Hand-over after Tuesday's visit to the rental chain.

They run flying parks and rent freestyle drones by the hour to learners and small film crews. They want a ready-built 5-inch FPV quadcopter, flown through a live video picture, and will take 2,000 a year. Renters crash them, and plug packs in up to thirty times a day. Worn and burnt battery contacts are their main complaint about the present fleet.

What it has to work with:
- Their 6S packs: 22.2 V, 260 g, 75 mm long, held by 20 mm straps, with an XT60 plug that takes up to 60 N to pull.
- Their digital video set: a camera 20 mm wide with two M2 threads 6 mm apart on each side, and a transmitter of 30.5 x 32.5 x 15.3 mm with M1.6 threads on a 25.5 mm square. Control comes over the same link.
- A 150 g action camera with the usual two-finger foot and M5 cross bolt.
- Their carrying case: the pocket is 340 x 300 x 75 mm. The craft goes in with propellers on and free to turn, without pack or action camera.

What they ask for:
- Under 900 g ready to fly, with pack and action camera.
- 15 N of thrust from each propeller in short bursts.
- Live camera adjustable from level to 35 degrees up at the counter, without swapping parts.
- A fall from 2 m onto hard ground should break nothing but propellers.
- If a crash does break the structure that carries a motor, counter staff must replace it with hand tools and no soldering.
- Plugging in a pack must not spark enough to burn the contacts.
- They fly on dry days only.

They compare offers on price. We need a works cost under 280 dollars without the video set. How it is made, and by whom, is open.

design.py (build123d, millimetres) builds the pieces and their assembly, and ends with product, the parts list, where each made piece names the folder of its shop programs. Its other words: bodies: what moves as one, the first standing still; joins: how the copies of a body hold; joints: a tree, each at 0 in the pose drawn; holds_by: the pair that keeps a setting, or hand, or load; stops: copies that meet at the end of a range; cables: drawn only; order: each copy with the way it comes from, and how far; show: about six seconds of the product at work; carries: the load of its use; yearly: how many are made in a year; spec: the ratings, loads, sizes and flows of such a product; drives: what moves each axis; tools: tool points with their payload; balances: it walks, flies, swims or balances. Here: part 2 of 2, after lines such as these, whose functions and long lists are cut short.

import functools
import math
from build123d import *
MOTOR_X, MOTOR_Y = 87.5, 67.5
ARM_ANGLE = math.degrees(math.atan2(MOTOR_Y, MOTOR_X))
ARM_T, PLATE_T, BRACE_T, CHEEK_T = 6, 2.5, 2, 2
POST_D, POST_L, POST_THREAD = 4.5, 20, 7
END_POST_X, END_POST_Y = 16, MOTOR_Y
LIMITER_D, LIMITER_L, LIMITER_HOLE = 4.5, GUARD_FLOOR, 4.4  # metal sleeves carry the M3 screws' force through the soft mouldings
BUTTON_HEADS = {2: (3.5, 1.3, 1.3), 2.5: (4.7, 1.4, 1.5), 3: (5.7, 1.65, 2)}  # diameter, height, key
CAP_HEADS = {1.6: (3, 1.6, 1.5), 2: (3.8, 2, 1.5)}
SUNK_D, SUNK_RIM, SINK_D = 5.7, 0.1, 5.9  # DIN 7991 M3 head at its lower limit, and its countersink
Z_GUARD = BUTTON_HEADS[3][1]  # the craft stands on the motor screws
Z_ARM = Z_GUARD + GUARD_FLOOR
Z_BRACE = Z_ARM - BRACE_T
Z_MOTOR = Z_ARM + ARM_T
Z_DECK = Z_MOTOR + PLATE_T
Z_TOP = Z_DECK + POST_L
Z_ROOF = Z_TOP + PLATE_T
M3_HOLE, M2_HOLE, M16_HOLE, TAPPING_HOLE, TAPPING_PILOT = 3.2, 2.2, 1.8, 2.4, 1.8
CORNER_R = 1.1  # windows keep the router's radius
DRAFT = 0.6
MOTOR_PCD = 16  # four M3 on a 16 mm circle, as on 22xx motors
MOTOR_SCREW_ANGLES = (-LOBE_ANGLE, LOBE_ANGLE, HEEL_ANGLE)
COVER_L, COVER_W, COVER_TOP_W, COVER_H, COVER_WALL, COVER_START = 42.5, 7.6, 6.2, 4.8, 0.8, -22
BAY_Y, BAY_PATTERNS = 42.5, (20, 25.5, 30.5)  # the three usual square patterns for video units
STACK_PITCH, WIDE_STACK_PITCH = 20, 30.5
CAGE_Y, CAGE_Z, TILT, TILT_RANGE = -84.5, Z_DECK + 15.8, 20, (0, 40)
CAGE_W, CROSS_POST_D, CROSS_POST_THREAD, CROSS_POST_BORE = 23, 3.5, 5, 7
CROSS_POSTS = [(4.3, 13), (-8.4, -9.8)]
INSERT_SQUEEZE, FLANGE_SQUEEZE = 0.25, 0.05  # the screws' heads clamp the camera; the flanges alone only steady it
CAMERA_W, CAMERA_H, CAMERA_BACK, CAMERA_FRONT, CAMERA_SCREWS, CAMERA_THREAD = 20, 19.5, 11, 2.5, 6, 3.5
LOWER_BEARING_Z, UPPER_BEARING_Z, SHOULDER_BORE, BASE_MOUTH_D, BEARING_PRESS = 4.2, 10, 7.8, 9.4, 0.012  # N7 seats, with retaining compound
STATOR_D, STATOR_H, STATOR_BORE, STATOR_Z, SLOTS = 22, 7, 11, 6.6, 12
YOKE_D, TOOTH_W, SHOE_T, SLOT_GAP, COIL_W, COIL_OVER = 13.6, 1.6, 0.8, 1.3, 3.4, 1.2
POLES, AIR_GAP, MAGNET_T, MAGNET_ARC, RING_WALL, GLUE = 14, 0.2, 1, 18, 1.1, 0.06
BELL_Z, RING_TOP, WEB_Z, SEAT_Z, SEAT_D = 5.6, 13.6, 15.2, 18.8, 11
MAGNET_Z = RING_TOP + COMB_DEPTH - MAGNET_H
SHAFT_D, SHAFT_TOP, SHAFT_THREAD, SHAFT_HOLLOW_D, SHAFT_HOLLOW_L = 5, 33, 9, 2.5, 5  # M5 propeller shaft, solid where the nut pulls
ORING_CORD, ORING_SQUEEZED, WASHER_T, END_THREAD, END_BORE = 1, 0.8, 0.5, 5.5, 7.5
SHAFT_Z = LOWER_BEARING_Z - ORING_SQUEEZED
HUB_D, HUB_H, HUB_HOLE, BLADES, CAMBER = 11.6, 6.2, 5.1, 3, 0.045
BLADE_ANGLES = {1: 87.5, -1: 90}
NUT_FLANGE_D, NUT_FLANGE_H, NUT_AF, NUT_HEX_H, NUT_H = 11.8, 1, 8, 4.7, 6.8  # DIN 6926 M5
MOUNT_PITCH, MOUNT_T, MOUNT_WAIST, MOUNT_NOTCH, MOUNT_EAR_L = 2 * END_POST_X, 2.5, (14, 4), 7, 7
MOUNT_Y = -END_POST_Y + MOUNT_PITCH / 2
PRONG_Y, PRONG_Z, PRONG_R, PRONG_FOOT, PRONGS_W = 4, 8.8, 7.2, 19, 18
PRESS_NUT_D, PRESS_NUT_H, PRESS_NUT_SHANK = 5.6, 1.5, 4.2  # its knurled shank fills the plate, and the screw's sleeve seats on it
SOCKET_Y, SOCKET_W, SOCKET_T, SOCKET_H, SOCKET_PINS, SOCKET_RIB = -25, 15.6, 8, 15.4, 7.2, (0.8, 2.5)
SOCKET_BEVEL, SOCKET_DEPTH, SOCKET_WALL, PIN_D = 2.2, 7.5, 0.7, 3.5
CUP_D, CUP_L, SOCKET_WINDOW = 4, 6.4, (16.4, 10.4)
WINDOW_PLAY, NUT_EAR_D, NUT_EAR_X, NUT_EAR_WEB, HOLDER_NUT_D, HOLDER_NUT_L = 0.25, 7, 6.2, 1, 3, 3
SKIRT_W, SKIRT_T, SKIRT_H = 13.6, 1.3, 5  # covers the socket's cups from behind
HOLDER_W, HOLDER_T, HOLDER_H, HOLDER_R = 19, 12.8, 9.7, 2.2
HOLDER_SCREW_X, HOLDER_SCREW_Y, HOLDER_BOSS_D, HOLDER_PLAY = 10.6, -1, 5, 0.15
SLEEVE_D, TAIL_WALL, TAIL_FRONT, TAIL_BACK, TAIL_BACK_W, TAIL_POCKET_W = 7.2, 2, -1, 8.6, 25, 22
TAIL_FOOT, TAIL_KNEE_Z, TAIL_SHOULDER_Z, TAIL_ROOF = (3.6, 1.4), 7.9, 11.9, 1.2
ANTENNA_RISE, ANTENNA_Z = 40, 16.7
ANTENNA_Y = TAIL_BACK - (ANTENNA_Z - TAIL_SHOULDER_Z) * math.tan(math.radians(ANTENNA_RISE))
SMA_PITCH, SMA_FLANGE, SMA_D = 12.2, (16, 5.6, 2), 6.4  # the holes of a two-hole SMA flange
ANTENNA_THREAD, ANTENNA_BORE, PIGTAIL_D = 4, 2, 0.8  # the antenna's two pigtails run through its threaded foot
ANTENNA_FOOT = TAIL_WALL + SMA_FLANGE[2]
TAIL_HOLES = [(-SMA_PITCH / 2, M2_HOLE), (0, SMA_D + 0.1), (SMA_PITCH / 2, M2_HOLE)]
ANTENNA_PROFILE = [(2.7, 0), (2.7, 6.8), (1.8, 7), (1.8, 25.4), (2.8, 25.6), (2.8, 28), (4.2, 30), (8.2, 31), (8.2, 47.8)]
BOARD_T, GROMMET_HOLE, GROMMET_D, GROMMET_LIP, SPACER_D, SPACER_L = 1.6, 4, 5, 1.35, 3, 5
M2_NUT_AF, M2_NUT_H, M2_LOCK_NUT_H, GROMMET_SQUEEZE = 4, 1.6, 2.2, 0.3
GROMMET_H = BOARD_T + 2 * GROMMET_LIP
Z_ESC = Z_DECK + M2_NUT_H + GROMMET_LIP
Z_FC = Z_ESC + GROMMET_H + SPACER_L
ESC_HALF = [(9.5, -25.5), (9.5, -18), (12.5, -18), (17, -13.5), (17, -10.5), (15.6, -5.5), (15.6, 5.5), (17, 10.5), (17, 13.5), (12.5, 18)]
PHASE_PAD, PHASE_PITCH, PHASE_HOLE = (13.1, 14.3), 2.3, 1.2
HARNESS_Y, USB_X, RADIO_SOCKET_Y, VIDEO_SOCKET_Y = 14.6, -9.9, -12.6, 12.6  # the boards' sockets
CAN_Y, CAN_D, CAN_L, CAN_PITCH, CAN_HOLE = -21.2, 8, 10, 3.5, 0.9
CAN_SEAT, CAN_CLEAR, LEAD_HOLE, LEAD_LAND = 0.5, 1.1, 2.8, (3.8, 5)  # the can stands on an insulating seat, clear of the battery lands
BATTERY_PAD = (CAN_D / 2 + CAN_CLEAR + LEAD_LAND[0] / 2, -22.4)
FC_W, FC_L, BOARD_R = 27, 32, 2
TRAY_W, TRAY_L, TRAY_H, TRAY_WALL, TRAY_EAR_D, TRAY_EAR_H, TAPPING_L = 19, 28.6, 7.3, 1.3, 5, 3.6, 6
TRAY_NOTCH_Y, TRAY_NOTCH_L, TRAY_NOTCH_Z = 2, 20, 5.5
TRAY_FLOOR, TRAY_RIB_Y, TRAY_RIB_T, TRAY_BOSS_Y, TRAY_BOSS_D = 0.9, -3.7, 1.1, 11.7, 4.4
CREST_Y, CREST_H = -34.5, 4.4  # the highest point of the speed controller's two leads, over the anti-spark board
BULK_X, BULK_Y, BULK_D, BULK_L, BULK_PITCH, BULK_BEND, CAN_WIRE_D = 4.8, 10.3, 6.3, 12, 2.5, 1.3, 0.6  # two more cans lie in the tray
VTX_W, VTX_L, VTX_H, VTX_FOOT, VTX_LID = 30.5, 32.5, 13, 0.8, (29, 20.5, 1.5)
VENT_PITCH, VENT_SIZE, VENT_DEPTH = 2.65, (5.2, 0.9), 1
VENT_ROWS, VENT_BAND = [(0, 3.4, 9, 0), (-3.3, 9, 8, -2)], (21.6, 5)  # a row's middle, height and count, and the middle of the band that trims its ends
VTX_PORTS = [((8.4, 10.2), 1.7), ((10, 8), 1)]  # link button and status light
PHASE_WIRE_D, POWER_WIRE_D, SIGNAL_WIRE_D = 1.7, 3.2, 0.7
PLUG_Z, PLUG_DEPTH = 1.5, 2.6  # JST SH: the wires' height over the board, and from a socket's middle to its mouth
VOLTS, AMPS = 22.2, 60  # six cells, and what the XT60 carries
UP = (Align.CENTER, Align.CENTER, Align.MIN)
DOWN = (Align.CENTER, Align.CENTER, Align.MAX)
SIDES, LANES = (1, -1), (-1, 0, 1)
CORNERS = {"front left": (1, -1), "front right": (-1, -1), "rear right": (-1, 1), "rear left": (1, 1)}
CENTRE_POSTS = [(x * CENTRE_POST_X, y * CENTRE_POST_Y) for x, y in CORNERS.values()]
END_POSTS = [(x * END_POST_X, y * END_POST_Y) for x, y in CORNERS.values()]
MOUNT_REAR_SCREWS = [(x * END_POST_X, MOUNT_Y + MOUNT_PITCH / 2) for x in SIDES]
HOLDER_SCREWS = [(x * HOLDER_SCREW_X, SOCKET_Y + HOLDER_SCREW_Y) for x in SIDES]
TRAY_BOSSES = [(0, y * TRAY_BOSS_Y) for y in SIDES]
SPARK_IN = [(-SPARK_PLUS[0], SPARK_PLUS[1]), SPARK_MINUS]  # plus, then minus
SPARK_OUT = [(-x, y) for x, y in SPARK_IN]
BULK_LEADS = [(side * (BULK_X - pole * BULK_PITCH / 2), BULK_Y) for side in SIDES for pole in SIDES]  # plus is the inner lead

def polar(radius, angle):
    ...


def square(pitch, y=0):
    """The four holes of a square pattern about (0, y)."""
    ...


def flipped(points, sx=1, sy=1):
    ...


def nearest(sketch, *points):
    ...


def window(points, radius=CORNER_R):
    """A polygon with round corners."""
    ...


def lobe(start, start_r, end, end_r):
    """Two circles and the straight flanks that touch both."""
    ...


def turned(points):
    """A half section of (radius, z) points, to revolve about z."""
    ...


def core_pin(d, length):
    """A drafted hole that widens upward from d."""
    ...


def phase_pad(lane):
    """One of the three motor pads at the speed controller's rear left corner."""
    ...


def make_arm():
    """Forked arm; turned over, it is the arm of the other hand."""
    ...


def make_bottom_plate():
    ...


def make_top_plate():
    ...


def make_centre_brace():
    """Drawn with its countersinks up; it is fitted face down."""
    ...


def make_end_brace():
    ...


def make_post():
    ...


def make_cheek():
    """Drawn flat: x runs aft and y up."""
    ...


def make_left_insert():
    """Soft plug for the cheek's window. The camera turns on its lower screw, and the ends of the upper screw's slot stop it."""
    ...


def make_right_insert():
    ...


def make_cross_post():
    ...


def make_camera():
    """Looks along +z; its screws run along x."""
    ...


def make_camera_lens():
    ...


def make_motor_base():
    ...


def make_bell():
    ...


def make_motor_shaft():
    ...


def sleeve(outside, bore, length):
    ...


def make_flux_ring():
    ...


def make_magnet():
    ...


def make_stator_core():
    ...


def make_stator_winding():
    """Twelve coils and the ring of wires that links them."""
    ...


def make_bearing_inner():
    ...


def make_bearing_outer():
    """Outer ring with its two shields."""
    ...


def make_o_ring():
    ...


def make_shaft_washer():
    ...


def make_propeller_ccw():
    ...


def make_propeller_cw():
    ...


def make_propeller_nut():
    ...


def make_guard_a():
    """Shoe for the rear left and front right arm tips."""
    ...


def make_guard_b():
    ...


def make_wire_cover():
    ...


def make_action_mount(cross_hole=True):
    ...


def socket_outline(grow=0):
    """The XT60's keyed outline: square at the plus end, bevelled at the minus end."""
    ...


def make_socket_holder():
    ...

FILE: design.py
def make_socket_seat():
    screws = [(x * HOLDER_SCREW_X, HOLDER_SCREW_Y) for x in SIDES]
    with BuildPart() as seat:
        with BuildSketch():
            RectangleRounded(*[size - 2 * WINDOW_PLAY for size in SOCKET_WINDOW], CORNER_R)
        extrude(amount=PLATE_T, taper=DRAFT)
        with BuildSketch() as ears:
            with Locations((0, HOLDER_SCREW_Y)):
                SlotCenterToCenter(2 * HOLDER_SCREW_X, NUT_EAR_D)
            Rectangle(2 * NUT_EAR_X, 2 * NUT_EAR_D, mode=Mode.SUBTRACT)
            fillet([v for v in ears.vertices() if abs(v.X) < HOLDER_SCREW_X - 1], 0.6)
        extrude(amount=-NUT_EAR_WEB - HOLDER_NUT_L, taper=DRAFT)
        with BuildSketch(), Locations((0, (SOCKET_WINDOW[1] - SKIRT_T) / 2 - WINDOW_PLAY)):
            Rectangle(SKIRT_W, SKIRT_T)
        extrude(amount=-SKIRT_H, taper=DRAFT)
        with BuildSketch(Plane.XY.offset(-NUT_EAR_WEB)), Locations(*screws):
            Circle(HOLDER_NUT_D / 2)
        extrude(amount=-HOLDER_NUT_L, mode=Mode.SUBTRACT)
        with Locations(*screws):
            Hole(M2_HOLE / 2)
        with GridLocations(SOCKET_PINS, 0, 2, 1):
            Hole((CUP_D + WINDOW_PLAY) / 2)
    return seat.part


def make_battery_socket():
    with BuildPart() as socket:
        extrude(socket_outline(), SOCKET_H)
        Box(SOCKET_PINS, SOCKET_T + 2 * SOCKET_RIB[0], SOCKET_RIB[1], align=UP)
        extrude(socket_outline(-SOCKET_WALL).translate((0, 0, SOCKET_H)), -SOCKET_DEPTH, mode=Mode.SUBTRACT)
        with GridLocations(SOCKET_PINS, 0, 2, 1):
            Hole(CUP_D / 2)
    return socket.part


def make_socket_pin():
    """Split pin above, solder cup below."""
    with BuildPart() as pin:
        with Locations((0, 0, -CUP_L)):
            Cylinder(CUP_D / 2, CUP_L + SOCKET_H - SOCKET_DEPTH, align=UP)
        Cylinder(PIN_D / 2, SOCKET_H - 0.7, align=UP)
        fillet(pin.edges().sort_by(Axis.Z)[-1], 1)
        with Locations((0, 0, SOCKET_H)):
            Box(CUP_D, 0.4, 6, align=DOWN, mode=Mode.SUBTRACT)
    return pin.part


ANTENNA_PLANE = Plane((0, ANTENNA_Y, ANTENNA_Z), x_dir=(1, 0, 0), z_dir=(0, *polar(1, ANTENNA_RISE)))


def tail_side(inset=0):
    """The tail mount's side view, or that of its hollow."""
    slant = lambda z: TAIL_BACK - inset / math.cos(math.radians(ANTENNA_RISE)) - (z - TAIL_SHOULDER_Z) * math.tan(math.radians(ANTENNA_RISE))
    if not inset:
        return [(TAIL_FRONT, 0), (TAIL_FOOT[0], 0), TAIL_FOOT, (TAIL_BACK, TAIL_KNEE_Z), (TAIL_BACK, TAIL_SHOULDER_Z), (slant(POST_L), POST_L), (TAIL_FRONT, POST_L)]
    roof, shoulder = POST_L - TAIL_ROOF, TAIL_SHOULDER_Z - 0.7
    return [(TAIL_FRONT - 1, inset - 0.1), (TAIL_FOOT[0] - inset, inset), (slant(shoulder), TAIL_KNEE_Z + 0.7), (slant(shoulder), shoulder), (slant(roof), roof), (TAIL_FRONT - 1, roof + 0.1)]


def tail_bore():
    """A sleeve's bore: it grips the post at mid height and opens toward both ends."""
    grip, mouth = POST_D / 2, POST_D / 2 + POST_L / 2 * math.tan(math.radians(DRAFT))
    with BuildPart(mode=Mode.PRIVATE) as bore:
        revolve(turned([(0, 0), (mouth, 0), (grip, POST_L / 2), (mouth, POST_L), (0, POST_L)]))
    return bore.part


def tail_hollow():
    """The room behind the antenna socket, open to the front."""
    with BuildPart(mode=Mode.PRIVATE) as hollow:
        with BuildSketch(Plane.YZ):
            Polygon(*tail_side(TAIL_WALL), align=None)
        extrude(amount=END_POST_X, both=True)
        with BuildSketch(), Locations((0, TAIL_FRONT - 1)):
            Trapezoid(TAIL_POCKET_W + 1, TAIL_BACK + 2, 87, align=(Align.CENTER, Align.MIN))
        extrude(amount=POST_L, mode=Mode.INTERSECT)
    return hollow.part


def make_tail_mount():
    touch = polar(SLEEVE_D / 2 - 0.1, 40)
    half = [(END_POST_X, TAIL_FRONT), (END_POST_X + touch[0], touch[1]), (TAIL_BACK_W / 2, TAIL_BACK + 0.2)]
    with BuildPart() as mount:
        with BuildSketch(Plane.YZ):
            Polygon(*tail_side(), align=None)
        extrude(amount=END_POST_X + SLEEVE_D, both=True)
        with BuildSketch():
            Polygon(*half, *flipped(half, -1)[::-1], align=None)
        extrude(amount=POST_L, mode=Mode.INTERSECT)
        with GridLocations(2 * END_POST_X, 0, 2, 1):
            Cylinder(SLEEVE_D / 2, POST_L, align=UP)
            add(tail_bore(), mode=Mode.SUBTRACT)
        add(tail_hollow(), mode=Mode.SUBTRACT)
        for x, d in TAIL_HOLES:
            with Locations(ANTENNA_PLANE), Locations((x, 0)):
                Hole(d / 2, TAIL_WALL)
    return mount.part


def make_antenna_socket():
    """The flange nut for the antenna's foot; it carries no signal. z = 0 is the tail mount's outer face."""
    with BuildPart() as socket:
        with BuildSketch(Plane.XY.offset(-TAIL_WALL)):
            SlotOverall(*SMA_FLANGE[:2])
        extrude(amount=-SMA_FLANGE[2])
        Cylinder(SMA_D / 2, TAIL_WALL, align=DOWN)
        with GridLocations(SMA_PITCH, 0, 2, 1):
            Hole(2 / 2)
        Hole(ANTENNA_THREAD / 2)
    return socket.part


def make_antenna():
    radius, top = ANTENNA_PROFILE[-1]
    with BuildPart() as antenna:
        revolve(turned([(0, 0), (ANTENNA_BORE / 2, 0), (ANTENNA_BORE / 2, -ANTENNA_FOOT), (ANTENNA_THREAD / 2, -ANTENNA_FOOT), (ANTENNA_THREAD / 2, 0), *ANTENNA_PROFILE, (0, top)]))
        fillet(antenna.edges().sort_by(Axis.Z)[-1], 0.6)
        with GridLocations(2 * radius, 0, 2, 1), Locations((0, 0, top)):
            Box(2, 2.4, 5, align=DOWN, mode=Mode.SUBTRACT)
    return antenna.part


def make_tray():
    """Holds the anti-spark board on its rim. A rib parts the board's two cans from the ends of its leads."""
    ears = square(BAY_PATTERNS[1])
    with BuildPart() as tray:
        with BuildSketch():
            RectangleRounded(TRAY_W, TRAY_L, BOARD_R)
        extrude(amount=TRAY_H, taper=DRAFT)
        for x, y in ears:
            extrude(lobe((x * 0.6, y * 0.7), TRAY_EAR_D / 2 + 1, (x, y), TRAY_EAR_D / 2 + 0.4), TRAY_WALL, taper=2)
        with BuildSketch(), Locations(*ears):
            Circle(TRAY_EAR_D / 2)
        extrude(amount=TRAY_EAR_H, taper=DRAFT)
        with BuildSketch(Plane.XY.offset(TRAY_FLOOR), mode=Mode.PRIVATE) as floor:
            RectangleRounded(TRAY_W - 2 * TRAY_WALL - 0.2, TRAY_L - 2 * TRAY_WALL - 0.2, 1)
            with GridLocations(0, 2 * TRAY_BOSS_Y + TRAY_BOSS_D, 1, 2):
                SlotCenterToCenter(TRAY_BOSS_D, TRAY_BOSS_D, rotation=90, mode=Mode.SUBTRACT)
            fillet(nearest(floor, *[(x * TRAY_BOSS_D / 2, y * TRAY_L / 2) for x, y in CORNERS.values()]), 0.7)
        with BuildPart(mode=Mode.SUBTRACT) as room:
            extrude(floor.sketch, TRAY_H)
            draft(room.faces().filter_by(lambda f: abs(f.normal_at().Z) < 0.01), Plane.XY.offset(TRAY_FLOOR), -DRAFT)
            fillet(room.faces().sort_by(Axis.Z)[0].edges(), 0.4)
        with BuildSketch(Plane.YZ), Locations((TRAY_RIB_Y, 0)):
            Trapezoid(TRAY_RIB_T, TRAY_H - 0.3, 90 - DRAFT, align=(Align.CENTER, Align.MIN))
        extrude(amount=(TRAY_W - TRAY_WALL) / 2, both=True)
        for side in SIDES:
            with BuildSketch(Plane.YZ.offset(side * TRAY_W / 2)), Locations((TRAY_NOTCH_Y, TRAY_H)):
                Trapezoid(TRAY_NOTCH_L, 2 * (TRAY_H - TRAY_NOTCH_Z), 85, rotation=180)
            extrude(amount=1.5 * TRAY_WALL, both=True, mode=Mode.SUBTRACT)
        with Locations(*ears):
            add(core_pin(TAPPING_PILOT, TRAY_EAR_H), mode=Mode.SUBTRACT)
        with Locations(*TRAY_BOSSES):
            add(core_pin(TAPPING_PILOT, TRAY_H), mode=Mode.SUBTRACT)
    return tray.part


# ---- Boards and electronic units
def make_speed_controller():
    with BuildPart() as board:
        extrude(window(ESC_HALF + flipped(ESC_HALF, -1)[::-1], 1), BOARD_T)
        with Locations(*square(STACK_PITCH)):
            Hole(GROMMET_HOLE / 2)
        with Locations(*[(x * CAN_PITCH / 2, CAN_Y) for x in SIDES]):
            Hole(CAN_HOLE / 2)
        with Locations(*[(x * BATTERY_PAD[0], BATTERY_PAD[1]) for x in SIDES]):
            Hole(LEAD_HOLE / 2)
        with Locations(*[p for corner in CORNERS.values() for p in flipped([phase_pad(lane) for lane in LANES], *corner)]):
            Hole(PHASE_HOLE / 2)
    return board.part


def make_flight_controller():
    with BuildPart() as board:
        with BuildSketch():
            RectangleRounded(FC_W, FC_L, BOARD_R)
        extrude(amount=BOARD_T)
        with Locations(*square(STACK_PITCH)):
            Hole(GROMMET_HOLE / 2)
    return board.part


def make_anti_spark_board():
    with BuildPart() as board:
        with BuildSketch():
            RectangleRounded(TRAY_W, TRAY_L, BOARD_R)
        extrude(amount=BOARD_T)
        with Locations(*TRAY_BOSSES):
            Hole(TAPPING_HOLE / 2)
        with Locations(*SPARK_IN, *SPARK_OUT):
            Hole(LEAD_HOLE / 2)
        with Locations(*BULK_LEADS):
            Hole(CAN_HOLE / 2)
    return board.part


def make_capacitor():
    r = CAN_D / 2
    with BuildPart() as can:
        revolve(turned([(0, 0), (r - 0.4, 0), (r - 0.4, 1.5 - CAN_L), (r, 1.2 - CAN_L), (r, 0.3 - CAN_L), (r - 0.3, -CAN_L), (0, -CAN_L)]))
        with GridLocations(CAN_PITCH, 0, 2, 1):
            Cylinder(CAN_WIRE_D / 2, CAN_SEAT + BOARD_T + 0.6, align=UP)
    return can.part


def make_capacitor_seat():
    with BuildPart() as seat:
        Cylinder(CAN_D / 2, CAN_SEAT, align=UP)
        with GridLocations(CAN_PITCH, 0, 2, 1):
            Hole(CAN_HOLE / 2)
    return seat.part


def make_bulk_capacitor():
    """Lies under z = 0 with its leads bent up through the board."""
    with BuildPart() as can:
        with BuildSketch(Plane.XZ.offset(BULK_BEND)), Locations((0, -BULK_D / 2)):
            Circle(BULK_D / 2)
        extrude(amount=BULK_L)
        fillet(can.edges().filter_by(GeomType.CIRCLE), 0.4)
        for x in (side * BULK_PITCH / 2 for side in SIDES):
            with BuildLine() as lead:
                FilletPolyline((x, -BULK_BEND, -BULK_D / 2), (x, 0, -BULK_D / 2), (x, 0, BOARD_T + 0.6), radius=CAN_WIRE_D)
            with BuildSketch(Plane((x, -BULK_BEND, -BULK_D / 2), z_dir=(0, 1, 0))):
                Circle(CAN_WIRE_D / 2)
            sweep(path=lead.line)
    return can.part


def make_transmitter():
    with BuildPart() as unit:
        with BuildSketch(Plane.XY.offset(VTX_FOOT)):
            RectangleRounded(VTX_W, VTX_L, 2)
        extrude(amount=VTX_H)
        with BuildSketch(Plane.XY.offset(VTX_FOOT + VTX_H)):
            RectangleRounded(*VTX_LID[:2], 1)
        extrude(amount=VTX_LID[2])
        chamfer(unit.edges().group_by(Axis.Z)[-1], 0.6)
        with Locations(*square(BAY_PATTERNS[1])):
            Cylinder(4.4 / 2, VTX_FOOT, align=UP)
            Cylinder(1.6 / 2, 4.5, align=UP, mode=Mode.SUBTRACT)
        # Two rows of slanted vents in both sides and the front
        for wall, lean in ((Plane.YZ.offset(VTX_W / 2), -45), (Plane.YZ.offset(-VTX_W / 2), -45), (Plane.XZ.offset(VTX_L / 2), 45)):
            for along, z, count, cut in VENT_ROWS:
                with BuildSketch(wall):
                    with Locations((along, VTX_FOOT + z)), GridLocations(VENT_PITCH, 0, count, 1):
                        SlotOverall(*VENT_SIZE, rotation=lean)
                    with Locations((cut, VTX_FOOT + z)):
                        Rectangle(*VENT_BAND, mode=Mode.INTERSECT)
                extrude(amount=VENT_DEPTH, both=True, mode=Mode.SUBTRACT)
        for (y, z), d in VTX_PORTS:
            with Locations(Plane.YZ.offset(VTX_W / 2)), Locations((y, VTX_FOOT + z)):
                Hole(d / 2, VENT_DEPTH)
    return unit.part


def make_grommet():
    lip, neck = GROMMET_D / 2, GROMMET_HOLE / 2
    with BuildPart() as grommet:
        revolve(turned([(1, 0), (lip - 0.4, 0), (lip, 0.4), (lip, GROMMET_LIP), (neck, GROMMET_LIP), (neck, GROMMET_LIP + BOARD_T), (lip, GROMMET_LIP + BOARD_T),
                        (lip, GROMMET_H - 0.4), (lip - 0.4, GROMMET_H), (1, GROMMET_H)]))
    return grommet.part


def make_stack_spacer():
    return sleeve(SPACER_D, 2.1, SPACER_L)


def make_screw_sleeve():
    return sleeve(LIMITER_D, M3_HOLE, LIMITER_L)


# ---- Standard fasteners: the head bears on z = 0 and the shank points down
def shank(d, length, top=0):
    return [(0, top), (0, -length), (d * 0.39, -length), (d / 2, d * 0.12 - length), (d / 2, top)]


def hex_socket(key, top, depth):
    with BuildPart(mode=Mode.PRIVATE) as socket:
        with BuildSketch(Plane.XY.offset(top)):
            RegularPolygon(key / 2, 6, major_radius=False)
        extrude(amount=-depth)
    return socket.part


def make_button_screw(d, length):
    head, height, key = BUTTON_HEADS[d]
    with BuildPart() as screw:
        with BuildSketch(Plane.XZ):
            with BuildLine():
                Polyline((key * 0.62, height), (0, height), *shank(d, length)[1:], (head / 2, 0), (head / 2, height * 0.15))
                RadiusArc((head / 2, height * 0.15), (key * 0.62, height), -head * 0.55)
            make_face()
        revolve()
        add(hex_socket(key, height, height * 0.65), mode=Mode.SUBTRACT)
    return screw.part


def make_cap_screw(d, length):
    head, height, key = CAP_HEADS[d]
    with BuildPart() as screw:
        revolve(turned([(0, height), *shank(d, length)[1:], (head / 2, 0), (head / 2, height * 0.9), (head / 2 - height * 0.08, height)]))
        add(hex_socket(key, height, height * 0.55), mode=Mode.SUBTRACT)
    return screw.part


def make_sunk_screw(length):
    """M3; z = 0 is the top of the head."""
    with BuildPart() as screw:
        revolve(turned([(0, 0), *shank(3, length, -SUNK_RIM - (SUNK_D - 3) / 2)[1:], (SUNK_D / 2, -SUNK_RIM), (SUNK_D / 2, 0)]))
        add(hex_socket(2, 0, 1.2), mode=Mode.SUBTRACT)
    return screw.part


def make_tapping_screw():
    with BuildPart() as screw:
        revolve(turned([(0, 1.6), *shank(2.2, TAPPING_L)[1:], (2, 0), (2, 1), (1.4, 1.6)]))
        with Locations((0, 0, 1.6)), PolarLocations(0, 2, angular_range=180):
            Box(2.2, 0.5, 1, align=DOWN, mode=Mode.SUBTRACT)
    return screw.part


def make_m2_nut():
    with BuildPart() as nut:
        with BuildSketch():
            RegularPolygon(M2_NUT_AF / 2, 6, major_radius=False)
        extrude(amount=M2_NUT_H)
        revolve(turned([(1, 0), (2, 0), (2.4, 0.3), (2.4, M2_NUT_H - 0.3), (2, M2_NUT_H), (1, M2_NUT_H)]), mode=Mode.INTERSECT)
    return nut.part


def make_m2_lock_nut():
    with BuildPart() as nut:
        add(make_m2_nut())
        revolve(turned([(1, M2_NUT_H), (1.9, M2_NUT_H), (1.6, M2_LOCK_NUT_H), (1, M2_LOCK_NUT_H)]))
    return nut.part


def make_holder_nut():
    with BuildPart() as nut:
        Cylinder(HOLDER_NUT_D / 2, HOLDER_NUT_L, align=DOWN)
        Hole(2 / 2)
    return nut.part

def make_press_nut():
    with BuildPart() as nut:
        revolve(turned([(1.5, -PLATE_T), (PRESS_NUT_SHANK / 2, -PLATE_T), (PRESS_NUT_SHANK / 2, 0), (PRESS_NUT_D / 2, 0), (PRESS_NUT_D / 2, PRESS_NUT_H), (1.5, PRESS_NUT_H)]))
    return nut.part


# ---- Places
OVER = Rot(180, 0, 0)
TIPS = [Pos(x * MOTOR_X, y * MOTOR_Y) * Rot(0, 0, math.degrees(math.atan2(y * MOTOR_Y, x * MOTOR_X))) for x, y in CORNERS.values()]
HANDS = [x * y for x, y in CORNERS.values()]  # 1: the arm lies as drawn and its propeller turns clockwise
MOTOR_SCREWS = [tip * Pos(*polar(MOTOR_PCD / 2, hand * a), Z_GUARD) for tip, hand in zip(TIPS, HANDS) for a in MOTOR_SCREW_ANGLES]
STATORS = [Pos(0, 0, Z_MOTOR) * tip for tip in TIPS]
ROTORS = [Pos(x * MOTOR_X, y * MOTOR_Y, Z_MOTOR) * Rot(0, 0, 90 - 90 * x) for x, y in CORNERS.values()]
PROPELLERS = [Pos(x * MOTOR_X, y * MOTOR_Y, Z_MOTOR + SEAT_Z) * Rot(0, 0, BLADE_ANGLES[x * y]) for x, y in CORNERS.values()]
CAGE = Pos(0, CAGE_Y, CAGE_Z)
SIDEWAYS = Plane.YZ.location
CAMERA = CAGE * Rot(90 - TILT, 0, 0)
TILT_AXIS = (CAMERA * Pos(0, -CAMERA_SCREWS / 2, 0)).position
ANTENNA = Pos(0, END_POST_Y, Z_DECK) * ANTENNA_PLANE.location
Z_SPARK = Z_DECK + TRAY_H


def outward(side, y=0, z=0):
    """On a cheek's outer face, z pointing out."""
    return Pos(side * (CAGE_W / 2 + CHEEK_T), y, z) * Rot(0, side * 90, 0)


if __name__ == "__main__":
    arm, post, cheek, cross_post, cover, limiter = make_arm(), make_post(), make_cheek(), make_cross_post(), make_wire_cover(), make_screw_sleeve()
    end_brace, guard_a, guard_b = make_end_brace(), make_guard_a(), make_guard_b()
    base, bell, shaft, flux_ring, magnet = make_motor_base(), make_bell(), make_motor_shaft(), make_flux_ring(), make_magnet()
    core, winding, inner, outer = make_stator_core(), make_stator_winding(), make_bearing_inner(), make_bearing_outer()
    o_ring, washer, ccw, cw, propeller_nut = make_o_ring(), make_shaft_washer(), make_propeller_ccw(), make_propeller_cw(), make_propeller_nut()
    grommet, spacer, m2_nut, press_nut, pin, tapping = make_grommet(), make_stack_spacer(), make_m2_nut(), make_press_nut(), make_socket_pin(), make_tapping_screw()
    arm_screw, deck_screw = make_sunk_screw(16), make_sunk_screw(8)
    m3x12, m3x10, m3x6, shaft_screw = make_button_screw(3, 12), make_button_screw(3, 10), make_button_screw(3, 6), make_button_screw(2.5, 4)
    m2x6, m2x4, m2x16, lock_nut = make_button_screw(2, 6), make_button_screw(2, 4), make_button_screw(2, 16), make_m2_lock_nut()
    stack_screw, unit_screw, holder_nut, bulk_capacitor = make_cap_screw(2, 20), make_cap_screw(1.6, 6), make_holder_nut(), make_bulk_capacitor()
    posts, stack, bearings = CENTRE_POSTS + END_POSTS, square(STACK_PITCH), (LOWER_BEARING_Z, UPPER_BEARING_Z)
    assembly = Compound(children=[
        Pos(0, 0, Z_MOTOR) * make_bottom_plate(),  # Bottom plate-1
        Pos(0, 0, Z_TOP) * make_top_plate(),  # Top plate-1
        *[tip * (Pos(0, 0, Z_ARM) if hand > 0 else Pos(0, 0, Z_MOTOR) * OVER) * arm for tip, hand in zip(TIPS, HANDS)],  # Arm
        Pos(0, 0, Z_ARM) * OVER * make_centre_brace(),  # Centre brace-1
        *[Pos(0, -y * END_POST_Y, Z_ARM) * OVER * end_brace for y in SIDES],  # End brace
        *[Pos(*p, Z_DECK) * post for p in posts],  # Post
        *[Pos(*p, Z_BRACE) * OVER * arm_screw for p in posts],  # Arm screw
        *[Pos(*p, Z_ROOF) * deck_screw for p in CENTRE_POSTS + END_POSTS[2:]],  # Deck screw
        *[Pos(0, 0, Z_GUARD) * tip * guard_a for tip in TIPS[1::2]],  # Guard A
        *[Pos(0, 0, Z_GUARD) * tip * guard_b for tip in TIPS[::2]],  # Guard B
        *[place * OVER * m3x12 for place in MOTOR_SCREWS],  # Motor screw
        *[place * limiter for place in MOTOR_SCREWS + [Pos(*p, Z_ROOF) for p in square(MOUNT_PITCH, MOUNT_Y)]],  # Screw sleeve
        *[place * Pos(COVER_START - COVER_L, 0, 0) * cover for place in STATORS],  # Wire cover
        *[place * base for place in STATORS],  # Motor base
        *[place * Pos(0, 0, STATOR_Z) * core for place in STATORS],  # Stator core
        *[place * Pos(0, 0, STATOR_Z) * winding for place in STATORS],  # Stator winding
        *[place * Pos(0, 0, z) * outer for place in STATORS for z in bearings],  # Bearing outer ring
        *[place * Pos(0, 0, z) * inner for place in ROTORS for z in bearings],  # Bearing inner ring
        *[place * bell for place in ROTORS],  # Bell
        *[place * shaft for place in ROTORS],  # Motor shaft
        *[place * Pos(0, 0, BELL_Z) * flux_ring for place in ROTORS],  # Flux ring
        *[place * Pos(0, 0, MAGNET_Z) * Rot(0, 0, k * 360 / POLES) * magnet for place in ROTORS for k in range(POLES)],  # Magnet
        *[place * Pos(0, 0, SHAFT_Z + ORING_SQUEEZED / 2) * o_ring for place in ROTORS],  # O-ring
        *[place * Pos(0, 0, SHAFT_Z - WASHER_T) * washer for place in ROTORS],  # Shaft washer
        *[place * Pos(0, 0, SHAFT_Z - WASHER_T) * OVER * shaft_screw for place in ROTORS],  # Shaft screw
        *[place * ccw for place in PROPELLERS[::2]],  # Propeller CCW
        *[place * cw for place in PROPELLERS[1::2]],  # Propeller CW
        *[place * Pos(0, 0, HUB_H) * propeller_nut for place in PROPELLERS],  # Propeller nut
        *[CAGE * Pos(x, 0, 0) * SIDEWAYS * cheek for x in (CAGE_W / 2, -CAGE_W / 2 - CHEEK_T)],  # Cheek
        CAGE * Pos(CAGE_W / 2, 0, 0) * SIDEWAYS * Rot(0, 0, -TILT) * make_left_insert(),  # Left insert-1
        CAGE * Pos(-CAGE_W / 2, 0, 0) * SIDEWAYS * Rot(0, 0, -TILT) * OVER * make_right_insert(),  # Right insert-1
        *[CAGE * Pos(-CAGE_W / 2, *p) * SIDEWAYS * cross_post for p in CROSS_POSTS],  # Cross post
        *[CAGE * outward(x, *p) * m2x6 for x in SIDES for p in CROSS_POSTS],  # Cage screw
        CAMERA * make_camera(),  # Camera-1
        CAMERA * make_camera_lens(),  # Camera lens-1
        *[CAMERA * outward(x, y * CAMERA_SCREWS / 2) * Pos(0, 0, -INSERT_SQUEEZE) * m2x6 for x in SIDES for y in SIDES],  # Camera screw
        Pos(0, MOUNT_Y, Z_ROOF) * make_action_mount(),  # Action mount-1
        *[Pos(*p, Z_ROOF + LIMITER_L) * m3x10 for p in END_POSTS[:2]],  # Mount front screw
        *[Pos(*p, Z_ROOF + LIMITER_L) * m3x6 for p in MOUNT_REAR_SCREWS],  # Mount rear screw
        *[Pos(*p, Z_TOP) * OVER * press_nut for p in MOUNT_REAR_SCREWS],  # Press nut
        Pos(0, SOCKET_Y, Z_ROOF) * make_battery_socket(),  # Battery socket-1
        *[Pos(x * SOCKET_PINS / 2, SOCKET_Y, Z_ROOF) * pin for x in SIDES],  # Socket pin
        Pos(0, SOCKET_Y, Z_ROOF) * make_socket_holder(),  # Socket holder-1
        Pos(0, SOCKET_Y, Z_TOP) * make_socket_seat(),  # Socket seat-1
        *[Pos(*p, Z_ROOF + HOLDER_H) * m2x16 for p in HOLDER_SCREWS],  # Holder screw
        *[Pos(*p, Z_TOP - NUT_EAR_WEB) * holder_nut for p in HOLDER_SCREWS],  # Holder nut
        Pos(0, END_POST_Y, Z_DECK) * make_tail_mount(),  # Tail mount-1
        ANTENNA * make_antenna_socket(),  # Antenna socket-1
        *[ANTENNA * Pos(x * SMA_PITCH / 2, 0, 0) * m2x4 for x in SIDES],  # Antenna screw
        ANTENNA * make_antenna(),  # Antenna-1
        Pos(0, BAY_Y, Z_DECK) * make_transmitter(),  # Transmitter-1
        *[Pos(*p, Z_MOTOR) * OVER * unit_screw for p in square(BAY_PATTERNS[1], BAY_Y)],  # Transmitter screw
        Pos(0, -BAY_Y, Z_DECK) * make_tray(),  # Tray-1
        *[Pos(*p, Z_MOTOR) * OVER * tapping for p in square(BAY_PATTERNS[1], -BAY_Y)],  # Tray screw
        Pos(0, -BAY_Y, Z_SPARK) * make_anti_spark_board(),  # Anti-spark board-1
        *[Pos(x * BULK_X, BULK_Y - BAY_Y, Z_SPARK) * bulk_capacitor for x in SIDES],  # Bulk capacitor
        *[Pos(x, y - BAY_Y, Z_SPARK + BOARD_T) * tapping for x, y in TRAY_BOSSES],  # Board screw
        *[Pos(*p, Z_MOTOR) * OVER * stack_screw for p in stack],  # Stack screw
        *[Pos(*p, Z_DECK) * m2_nut for p in stack],  # Stack nut
        *[Pos(*p, Z_FC + BOARD_T + GROMMET_LIP - GROMMET_SQUEEZE) * lock_nut for p in stack],  # Stack lock nut
        *[Pos(*p, z - GROMMET_LIP) * grommet for z in (Z_ESC, Z_FC) for p in stack],  # Grommet
        *[Pos(*p, Z_ESC + BOARD_T + GROMMET_LIP) * spacer for p in stack],  # Stack spacer
        Pos(0, 0, Z_ESC) * make_speed_controller(),  # Speed controller-1
        Pos(0, CAN_Y, Z_ESC - CAN_SEAT) * make_capacitor_seat(),  # Capacitor seat-1
        Pos(0, CAN_Y, Z_ESC - CAN_SEAT) * make_capacitor(),  # Capacitor-1
        Pos(0, 0, Z_FC) * make_flight_controller(),  # Flight controller-1
    ])

# ---- Product
FRAME_BLACK, TPU_BLACK, MOTOR_GREY = "#444446 plastic", "#333335 plastic", "#58585b anodised"
RED, BLACK = "#c81818 plastic", "black rubber"
CARBON = {"material": "carbon fibre laminate", "finish": FRAME_BLACK}
STATOR_UNIT = "wound stator 2207 12N14P 1750 rpm/V of a frameless brushless motor, 25 V 40 A"
CAMERA_UNIT = "HD FPV camera 155 degrees, 20 mm wide"
SOCKET_UNIT = "XT60 battery plug, male, 60 A"
TAPPING_SCREW = f"K22x{TAPPING_L} blunt thread-forming pan head screw for plastics"


def named(piece, *numbers):
    return [f"{piece}-{n}" for n in numbers]


def counted(piece, count, group=0):
    """The copies of one group, where each group has count of them."""
    return named(piece, *range(group * count + 1, (group + 1) * count + 1))


def thread(male, d, pitch, start, end):
    return {"male": male, "d": d, "pitch": pitch, "from": list(start), "to": list(end)}


def screw(name, d, pitch, length, start=0):
    return {"bought": name, "material": "stainless steel 304", "finish": "stainless steel", "threads": [thread(True, d, pitch, (0, 0, -start), (0, 0, -length))]}


def standard(name):
    return {"bought": name, "finish": "stainless steel"}


def made(folder, material, finish, **more):
    return {"folder": folder, "material": material, "finish": finish, **more}


def put(copies, way=None, travel=25):
    step = {"put": [copies] if isinstance(copies, str) else copies}
    return {**step, "from": [round(v, 5) for v in way], "travel": travel} if way else step


ABOVE, BELOW, LEFT, RIGHT = (0, 0, 1), (0, 0, -1), (1, 0, 0), (-1, 0, 0)
ALONG_ANTENNA = (0, *polar(1, ANTENNA_RISE))
GUARD_COPIES = ["Guard B-1", "Guard A-1", "Guard B-2", "Guard A-2"]
MOUNT_SLEEVES = named("Screw sleeve", 13, 14, 15, 16)
PROPELLER_COPIES = ["Propeller CCW-1", "Propeller CW-1", "Propeller CCW-2", "Propeller CW-2"]


def rotor_copies(k):
    singles = ("Bell", "Motor shaft", "Flux ring", "O-ring", "Shaft washer", "Shaft screw", "Propeller nut")
    return [f"{piece}-{k + 1}" for piece in singles] + counted("Magnet", POLES, k) + counted("Bearing inner ring", 2, k) + [PROPELLER_COPIES[k]]


def motor_joins(k):
    n = k + 1
    return [[f"Stator core-{n}", f"Motor base-{n}", "glue"], [f"Motor shaft-{n}", f"Bell-{n}", "press"], [f"Flux ring-{n}", f"Bell-{n}", "glue"], [f"Wire cover-{n}", f"Arm-{n}", "glue"],
            [f"Shaft screw-{n}", f"Motor shaft-{n}", "glue"],  # permanent threadlocker
            *[[limiter, GUARD_COPIES[k], "press"] for limiter in counted("Screw sleeve", 3, k)],
            *[[ring, f"Motor base-{n}", "press"] for ring in counted("Bearing outer ring", 2, k)],
            *[[magnet, f"Flux ring-{n}", "glue"] for magnet in counted("Magnet", POLES, k)]]


def motor_steps(k):
    """Once its glue has set, each rotor is balanced to G6.3 (0.03 g mm) with epoxy putty on the flux ring's bare rim."""
    n, rings = k + 1, list(zip(counted("Bearing outer ring", 2, k), counted("Bearing inner ring", 2, k)))
    rotor = [put(f"Bell-{n}"), put(f"Motor shaft-{n}", BELOW, 32), put(f"Flux ring-{n}", BELOW, 15), put(counted("Magnet", POLES, k), BELOW, 15)]
    return {"group": f"motor {n}", "steps": [
        put(f"Motor base-{n}"), put(list(rings[0]), BELOW, 12), put(list(rings[1]), ABOVE, 8), put([f"Stator core-{n}", f"Stator winding-{n}"], ABOVE, 12),
        {"group": f"rotor {n}", "steps": rotor}, put(f"@rotor {n}", ABOVE, 16), *[put(f"{piece}-{n}", BELOW, 12) for piece in ("O-ring", "Shaft washer", "Shaft screw")]]}


def sleeved(name, moulding, sleeves, way):
    return {"group": name, "steps": [put(moulding), put(sleeves, way, 5)]}, put(f"@{name}", way)


def board_steps(name, board, level, *more):
    return {"group": name, "steps": [put(board), put(counted("Grommet", 4, level), ABOVE, 6), *more]}


def run(d, finish, *points):
    """A cable through (body, point, direction) or (point, direction) on the frame."""
    return {"d": d, "finish": finish, "through": [[p[0] if len(p) == 3 else "frame", [round(v, 2) for v in p[-2]], [round(v, 3) for v in p[-1]]] for p in points]}


def phase_lead(k, lane):
    """From the winding, through the wire cover and over the bottom plate's edge to the speed controller's pad."""
    (sx, sy), (cos, sin) = list(CORNERS.values())[k], polar(1, ARM_ANGLE)
    side, low = lane * (PHASE_WIRE_D + 0.1), Z_MOTOR + COVER_WALL + PHASE_WIRE_D / 2 + 0.15
    along = lambda s, z, rise=0: ((MOTOR_X + s * cos - side * sin, MOTOR_Y + s * sin + side * cos, z), (-cos, -sin, rise))
    pad = (*phase_pad(lane), Z_ESC + BOARD_T + PHASE_WIRE_D / 2)
    points = [along(-8.6, Z_MOTOR + STATOR_Z - COIL_OVER - PHASE_WIRE_D / 2, -0.15), along(COVER_START + 0.5, low), along(COVER_START - COVER_L, low),
              ((27.6 - 0.3 * side, 25.9 + side, Z_DECK + 1.5), (-1, -0.15, 0.4)), ((18.6 - 0.6 * side, 21.1 + 0.9 * side, pad[2]), (-0.72, -0.68, 0.1)), (pad, (-0.7, -0.7, 0))]
    return run(PHASE_WIRE_D, BLACK, *[((sx * p[0], sy * p[1], p[2]), (sx * w[0], sy * w[1], w[2])) for p, w in points])


def arch(finish, start, heading, end):
    """A 14 AWG lead in one even bend."""
    arc = Edge.make_tangent_arc(start, heading, end)
    return run(POWER_WIRE_D, finish, *[(tuple(arc @ share), tuple(arc % share)) for share in (0, 0.5, 1)])


def on_spark_board(land):
    return land[0], land[1] - BAY_Y, Z_SPARK + BOARD_T + 0.8


def socket_lead(land, finish):
    """From a solder cup of the XT60 to the anti-spark board."""
    cup = (math.copysign(SOCKET_PINS / 2, land[0]), SOCKET_Y - CUP_D / 2, Z_ROOF - CUP_L + POWER_WIRE_D / 2)
    return arch(finish, cup, (0, -1, 0.1), on_spark_board(land))


def power_lead(land, finish):
    """From the anti-spark board, clear of its cans' lead ends and its rear edge, down into the speed controller, with slack for its grommets."""
    start, pad = Vector(on_spark_board(land)), Vector(math.copysign(BATTERY_PAD[0], land[0]), BATTERY_PAD[1], Z_ESC + BOARD_T + 1.2)
    heading = Vector(pad.X - start.X, pad.Y - start.Y)
    crest = start + heading * (CREST_Y - start.Y) / heading.Y
    crest.Z = Z_SPARK + BOARD_T + CREST_H
    rise, fall = Edge.make_tangent_arc(crest, -heading, start), Edge.make_tangent_arc(crest, heading, pad)
    return run(POWER_WIRE_D, finish, *[(tuple(rise @ share), tuple(-(rise % share))) for share in (1, 0.5)], *[(tuple(fall @ share), tuple(fall % share)) for share in (0, 0.5, 1)])


def harness_wire(x, finish):
    """A loop behind the stack, from the speed controller's socket to the flight controller's."""
    low, high, back = Z_ESC + BOARD_T + PLUG_Z, Z_FC - PLUG_Z, HARNESS_Y + PLUG_DEPTH + 1.5
    return run(SIGNAL_WIRE_D, finish, ((x, HARNESS_Y, low), (0, 1, 0)), ((x, back, low), (0, 1, 0)), ((x, back + (high - low) / 2, (low + high) / 2), (0, 0, 1)),
               ((x, back, high), (0, -1, 0)), ((x, VIDEO_SOCKET_Y, high), (0, -1, 0)))


def video_wire(x, finish):
    z = Z_FC + BOARD_T + PLUG_Z
    return run(SIGNAL_WIRE_D, finish, ((x, VIDEO_SOCKET_Y, z), (0, 1, 0)), ((x, VIDEO_SOCKET_Y + PLUG_DEPTH + 1.5, z), (0, 1, 0)), ((x, BAY_Y - VTX_L / 2, Z_DECK + VTX_H), (0, 1, 0)))


def camera_lead():
    """From the camera's back, with slack for its tilt, along the right side and between the boards to the transmitter."""
    back, between = polar(1, -TILT), Z_ESC + BOARD_T + GROMMET_LIP + SPACER_L / 2
    return run(1.6, BLACK, ("camera", (0, CAGE_Y + CAMERA_BACK * back[0], CAGE_Z + CAMERA_BACK * back[1]), (0, *back)), ((-3, -62, Z_DECK + 12), (-0.5, 1, 0.25)), ((-11.5, -44, Z_DECK + 14), (-0.25, 1, 0)),
               ((-13, -16, between), (0, 1, 0)), ((-13, 12, between), (0, 1, 0)), ((-9, BAY_Y - VTX_L / 2, between - 0.7), (0, 1, 0)))


def antenna_lead(side):
    """One of the antenna's own pigtails, from its port on the transmitter into the antenna's foot."""
    foot = (ANTENNA * Pos(side * ANTENNA_BORE / 4, 0, -ANTENNA_FOOT)).position
    return run(PIGTAIL_D, BLACK, ((side * 6, BAY_Y + VTX_L / 2, Z_DECK + 10), (0, 1, 0)), (tuple(foot), ALONG_ANTENNA))


product = {
    "name": "5-inch FPV quadcopter",
    "yearly": 2000,
    "pieces": {
        "Bottom plate": {"folder": "bottom_plate", **CARBON},
        "Top plate": {"folder": "top_plate", **CARBON},
        "Arm": {"folder": "arm", **CARBON},
        "Centre brace": {"folder": "centre_brace", **CARBON},
        "End brace": {"folder": "end_brace", **CARBON},
        "Cheek": {"folder": "cheek", **CARBON},
        "Post": made("post", "aluminium 6061-T6", MOTOR_GREY),
        "Cross post": made("cross_post", "aluminium 6061-T6", MOTOR_GREY),
        "Motor base": made("motor_base", "aluminium 7075-T6", MOTOR_GREY),
        "Bell": made("bell", "aluminium 7075-T6", MOTOR_GREY),
        "Motor shaft": made("motor_shaft", "alloy steel 42CrMo4", "nickel",
                            threads=[thread(True, SHAFT_D, 0.8, (0, 0, SHAFT_TOP), (0, 0, SHAFT_TOP - SHAFT_THREAD))]),
        "Flux ring": made("flux_ring", "mild steel S235", "nickel"),
        "Propeller CCW": made("propeller_ccw", "PC", "#a2a2a5 plastic"),
        "Propeller CW": made("propeller_cw", "PC", "#a2a2a5 plastic"),
        "Guard A": made("guard_a", "TPU", TPU_BLACK),
        "Guard B": made("guard_b", "TPU", TPU_BLACK),
        "Action mount": made("action_mount", "TPU", TPU_BLACK),
        "Tail mount": made("tail_mount", "TPU", TPU_BLACK),
        "Socket holder": made("socket_holder", "PA6-GF30 V0", "#28282a plastic"),
        "Socket seat": made("socket_seat", "PA6-GF30 V0", "#28282a plastic"),
        "Tray": made("tray", "PA6-GF30 V0", TPU_BLACK),
        "Left insert": made("left_insert", "silicone", "#303032 plastic"),
        "Right insert": made("right_insert", "silicone", "#303032 plastic"),
        "Wire cover": made("wire_cover", "PC", "#77777a plastic"),
        "Speed controller": made("speed_controller", "FR4", "#1f7a32 plastic"),
        "Flight controller": made("flight_controller", "FR4", "#1f7a32 plastic"),
        "Anti-spark board": made("anti_spark_board", "FR4", "#202020 plastic"),
        "Stator core": {"bought": STATOR_UNIT, "material": "electrical steel M270-35A", "finish": "#2f5a22 paint", "grams": 8.4},
        "Stator winding": {"bought": STATOR_UNIT, "material": "copper", "finish": "copper", "grams": 5},
        "Magnet": {"bought": "N52H arc magnet 8 x 3.7 x 1", "material": "neodymium", "finish": "nickel", "grams": 0.21},
        "Bearing outer ring": {"bought": "BEARING 684"},
        "Bearing inner ring": {"bought": "BEARING 684"},
        "O-ring": {"bought": "ORING 4x1"},
        "Shaft washer": {"bought": "ISO7089 M2.5", "finish": "brass"},
        "Shaft screw": standard("ISO7380 M2.5x4"),
        "Propeller nut": {"bought": "DIN 6926 M5 flanged nylon-insert lock nut", "material": "mild steel S235", "finish": "#8c8c8f paint", "grams": 1.8,
                          "threads": [thread(False, SHAFT_D, 0.8, (0, 0, 0), (0, 0, NUT_H))]},
        "Arm screw": screw("DIN 7991 M3x16 countersunk socket screw", 3, 0.5, 16, 1.5),
        "Deck screw": screw("DIN 7991 M3x8 countersunk socket screw", 3, 0.5, 8, 1.5),
        "Motor screw": standard("ISO7380 M3x12"),
        "Mount front screw": standard("ISO7380 M3x10"),
        "Mount rear screw": standard("ISO7380 M3x6"),
        "Press nut": {"bought": "M3 press nut for laminate, knurled shank 4.2 x 2.5", "material": "mild steel S235", "finish": "blackened steel",
                      "threads": [thread(False, 3, 0.5, (0, 0, PRESS_NUT_H), (0, 0, -PLATE_T))]},
        "Cage screw": screw("M2x6 button head socket screw", 2, 0.4, 6),
        "Camera screw": screw("M2x6 button head socket screw with a nylon thread lock patch", 2, 0.4, 6),  # stays locked when the tilt is set again
        "Antenna screw": screw("M2x4 button head socket screw", 2, 0.4, 4),
        "Holder screw": screw("M2x16 button head socket screw", 2, 0.4, 16),
        "Holder nut": {"bought": "INSERT M2x3"},
        "Stack screw": screw("M2x20 socket cap screw, fully threaded", 2, 0.4, 20),
        "Stack nut": standard("ISO4032 M2"),
        "Stack lock nut": standard("ISO10511 M2"),
        "Transmitter screw": standard("ISO4762 M1.6x6"),
        "Tray screw": screw(TAPPING_SCREW, 2.2, -0.98, TAPPING_L),
        "Board screw": screw(TAPPING_SCREW, 2.2, -0.98, TAPPING_L),
        "Stack spacer": {"bought": "spacer tube 3 x 2.1 x 5", "material": "aluminium 6061-T6", "finish": MOTOR_GREY},
        "Screw sleeve": {"bought": "spacer tube 4.5 x 3.2 x 2", "material": "aluminium 6061-T6", "finish": "aluminium"},
        "Grommet": {"bought": "damping grommet M2 for a 4 mm hole", "material": "silicone", "finish": "#38383a plastic"},
        "Capacitor": {"bought": "polymer capacitor 220 uF 35 V, 8 x 10", "material": "aluminium 5052-H32", "finish": "aluminium", "grams": 1},
        "Capacitor seat": {"bought": "insulating spacer for 8 mm radial capacitors, 0.5 thick", "material": "PA6", "finish": "black plastic"},
        "Bulk capacitor": {"bought": "sleeved polymer capacitor 220 uF 35 V, 6.3 x 12", "material": "aluminium 5052-H32", "finish": "#77777a plastic", "grams": 0.6},
        "Battery socket": {"bought": SOCKET_UNIT, "material": "PA6", "finish": "#222224 plastic", "grams": 1.2},
        "Socket pin": {"bought": SOCKET_UNIT, "material": "brass C360", "finish": "gold", "grams": 1.3},
        "Camera": {"bought": CAMERA_UNIT, "material": "aluminium A380", "finish": "#2c2c2e paint", "grams": 7.6,
                   "threads": [thread(False, 2, 0.4, (x * CAMERA_W / 2, y * CAMERA_SCREWS / 2, 0), (x * (CAMERA_W / 2 - CAMERA_THREAD), y * CAMERA_SCREWS / 2, 0)) for x in SIDES for y in SIDES]},
        "Camera lens": {"bought": CAMERA_UNIT, "material": "glass", "finish": "#34343c paint", "grams": 0.7},
        "Transmitter": {"bought": "digital HD video transmitter with control link, 7.4 to 26.4 V 12 W", "material": "aluminium A380", "finish": "#626264 paint", "grams": 28,
                        "threads": [thread(False, 1.6, 0.35, (*p, 0), (*p, 4.5)) for p in square(BAY_PATTERNS[1])]},
        "Antenna socket": {"bought": "two-hole flange nut M4x0.5, sold with the antenna", "material": "brass C360", "finish": "#242426 paint", "grams": 1.3,
                           "threads": [thread(False, ANTENNA_THREAD, 0.5, (0, 0, 0), (0, 0, -ANTENNA_FOOT)),
                                       *[thread(False, 2, 0.4, (x * SMA_PITCH / 2, 0, -TAIL_WALL), (x * SMA_PITCH / 2, 0, -ANTENNA_FOOT)) for x in SIDES]]},
        "Antenna": {"bought": "5.8 GHz dual-feed video antenna, 48 mm, with two U.FL pigtails", "material": "ABS", "finish": "#3a3a3c plastic", "grams": 4,
                    "threads": [thread(True, ANTENNA_THREAD, 0.5, (0, 0, 0), (0, 0, -ANTENNA_FOOT))]},
    },
    "bodies": {
        "frame": ["Bottom plate-1"],
        **{f"{corner} rotor": rotor_copies(k) for k, corner in enumerate(CORNERS)},
        "camera": ["Camera-1", "Camera lens-1", *counted("Camera screw", 4)],
    },
    # Screws in metal that no join, patch or nylon insert locks take removable threadlocker, but for those in the posts' upper ends.
    "joins": [
        *[join for k in range(4) for join in motor_joins(k)],
        *[[nut, "Top plate-1", "press"] for nut in counted("Press nut", 2)],
        *[[limiter, "Action mount-1", "press"] for limiter in MOUNT_SLEEVES],
        ["Capacitor-1", "Speed controller-1", "solder"],
        *[[can, "Anti-spark board-1", "solder"] for can in counted("Bulk capacitor", 2)],
        *[[nut, "Socket seat-1", "press"] for nut in counted("Holder nut", 2)],
        ["Battery socket-1", "Socket seat-1", "glue"],
    ],
    "joints": [
        *[{"name": corner, "type": "hinge", "on": "frame", "moves": f"{corner} rotor", "at": [x * MOTOR_X, y * MOTOR_Y, Z_MOTOR + UPPER_BEARING_Z], "axis": [0, 0, 1]}
          for corner, (x, y) in CORNERS.items()],
        {"name": "camera tilt", "type": "hinge", "on": "frame", "moves": "camera", "at": [round(v, 3) for v in TILT_AXIS], "axis": [-1, 0, 0],
         "range": [angle - TILT for angle in TILT_RANGE], "holds_by": ["Left insert-1", "Camera-1"]},
    ],
    "stops": [{"joint": "camera tilt", "at": angle - TILT, "between": ["Camera screw-1", "Left insert-1"]} for angle in TILT_RANGE],
    # 5.5 mN m an ampere: 20 A for good, 40 A at peak; 30,000 rpm under load
    "drives": [{"joint": corner, "by": [f"Stator core-{k + 1}", f"Magnet-{k * POLES + 1}"], "rated": 0.11, "peak": 0.22, "speed": 30000 * 6, "brake": False} for k, corner in enumerate(CORNERS)],
    "tools": [{"on": "Action mount-1", "at": [0, MOUNT_Y + PRONG_Y, Z_ROOF + PRONG_Z], "payload_kg": 0.15}],
    "balances": True,
    "carries": [{"on": ["Top plate-1"], "newtons": 20}, {"on": ["Action mount-1"], "newtons": 12}],
    # Rails: battery 22.2 V, 60 A for good and 160 A for three seconds, from the XT60 through the anti-spark board to the speed controller (socket and power leads, 14 AWG);
    #   0.1 A of it through a 0.5 A fuse to the flight controller's 5 V converter and 3.3 V regulator; 0.6 A through a 1 A fuse to its 15 V converter (a harness wire each);
    #   3.3 V, 0.6 A from the speed controller's converter. USB feeds only the flight controller's 3.3 V regulator: a diode keeps it off the other rails.
    # The motors' rail has no fuse, which would drop the craft: the flight controller limits its current by the shunts and warns of low cells.
    #   Three 220 uF cans and 10 uF at each bridge take its ripple, and a suppressor clamps it at 33 V, under the ratings of capacitors (35 V), converters (36 V) and switches (40 V).
    # Motors: one channel of the speed controller each, by three phase leads (20 AWG); 20 A in the winding draws 15 A from the battery, and the peak is 40 A.
    #   There are no brakes, and the rotor's angle is read where each phase's back-EMF crosses the star point.
    # The carbon sheets conduct: a thin braided sleeve covers each motor's three leads from the wire cover to the speed controller, and each of the socket's leads under the top plate.
    # The harness carries the four throttle signals, each behind a resistor, and the shunts' reading. Gyro and barometer sit on the flight controller.
    # Transmitter: 15 V, 0.8 A, and two serial ports by the six video wires; it feeds the camera by the camera lead, and its two ports the antenna by that one's two pigtails.
    # Control comes over the video link, through the same antenna. Stop: the radio's arming switch or a lost link cuts the throttles; pulling the battery isolates all.
    "cables": [
        *[phase_lead(k, lane) for k in range(4) for lane in LANES],
        *map(socket_lead, SPARK_IN, (RED, BLACK)), *map(power_lead, SPARK_OUT, (RED, BLACK)),
        *[harness_wire(3.5 - k, RED if k in (0, 7) else BLACK) for k in range(8)],
        *[video_wire(2.5 - k, BLACK if k else RED) for k in range(6)],
        camera_lead(), *[antenna_lead(side) for side in SIDES],
    ],
    "order": [
        put("Bottom plate-1"),
        put(counted("Stack screw", 4), BELOW), put(counted("Stack nut", 4), ABOVE),
        put("Tray-1", ABOVE), put(counted("Tray screw", 4), BELOW),
        # The four heavy leads are soldered into the anti-spark board on the bench, where both faces can be seen
        {"group": "anti-spark", "steps": [put("Anti-spark board-1"), put(counted("Bulk capacitor", 2), BELOW, 6)]},
        put("@anti-spark", ABOVE), put(counted("Board screw", 2), ABOVE),
        put("Transmitter-1", ABOVE), put(counted("Transmitter screw", 4), BELOW),
        # A nest holds the plate, arms and braces, and a soft collet each post. The arm screws take threadlocker and the deck screws none, so that a post never turns with its deck screw
        put(counted("Arm", 4), BELOW), put(["Centre brace-1", *counted("End brace", 2)], BELOW),
        put(counted("Arm screw", 8), BELOW), put(counted("Post", 8), ABOVE),
        *[step for k, guard in enumerate(GUARD_COPIES) for step in sleeved(f"guard {k + 1}", guard, counted("Screw sleeve", 3, k), BELOW)],
        *[step for k in range(4) for step in (motor_steps(k), put(f"@motor {k + 1}", ABOVE))],
        put(counted("Motor screw", 12), BELOW), put(counted("Wire cover", 4), ABOVE),
        board_steps("speed controller", "Speed controller-1", 0, put("Capacitor seat-1", BELOW, 3), put("Capacitor-1", BELOW, 6)), put("@speed controller", ABOVE, 30),
        put(counted("Stack spacer", 4), ABOVE),
        board_steps("flight controller", "Flight controller-1", 1), put("@flight controller", ABOVE),

        put(counted("Stack lock nut", 4), ABOVE),
        {"group": "cage", "steps": [
            put("Cheek-2"), put("Right insert-1", LEFT, 6), put(counted("Cross post", 2), LEFT, 6), put(counted("Cage screw", 2, 1), RIGHT, 10),
            put(["Camera-1", "Camera lens-1"], LEFT, 30), put(counted("Camera screw", 2, 1), RIGHT, 10), put("Left insert-1", LEFT, 10), put("Cheek-1", LEFT, 10),
            put(counted("Cage screw", 2) + counted("Camera screw", 2), LEFT, 10)]},
        put("@cage", ABOVE, 40),
        {"group": "tail", "steps": [put("Tail mount-1"), {"put": ["Antenna socket-1"], "path": [[-2.3 * v for v in ALONG_ANTENNA], [0, -10, 0]]},
                                    put(counted("Antenna screw", 2), ALONG_ANTENNA, 8), put("Antenna-1", ALONG_ANTENNA, 10)]},
        put("@tail", ABOVE),
        # The socket's leads are soldered while the deck is open. It stands on them, and the top plate comes down over it; held by its body, it is then screwed to its holder
        {"group": "socket", "steps": [put("Socket seat-1"), put(counted("Holder nut", 2), BELOW, 5), put(["Battery socket-1", *counted("Socket pin", 2)], ABOVE, 10)]},
        put("@socket", ABOVE),
        {"group": "deck", "steps": [put("Top plate-1"), put(counted("Press nut", 2), BELOW, 5)]},
        put("@deck", ABOVE), put(counted("Deck screw", 6), ABOVE), put("Socket holder-1", ABOVE, 20), put(counted("Holder screw", 2), ABOVE, 20),
        *sleeved("mount", "Action mount-1", MOUNT_SLEEVES, ABOVE), put(counted("Mount front screw", 2) + counted("Mount rear screw", 2), ABOVE),
        put(PROPELLER_COPIES, ABOVE), put(counted("Propeller nut", 4), ABOVE),
    ],
    "show": [*[{"move": {"camera tilt": angle - TILT}, "seconds": 0.6} for angle in (*TILT_RANGE, TILT)],
             *[{"move": {corner: -hand * 360 * turns for corner, hand in zip(CORNERS, HANDS)}, "seconds": seconds, "steady": True} for turns, seconds in ((1, 1.5), (8, 3))]],
    "spec": {"grams": 408, "volts": VOLTS,  # without the battery
             "loads": [{"on": "Motor shaft-1", "newtons": 15, "way": [0, 0, 1], "at": [MOTOR_X, -MOTOR_Y, Z_MOTOR + SHAFT_TOP]}]},  # full thrust; the four arms are alike
}
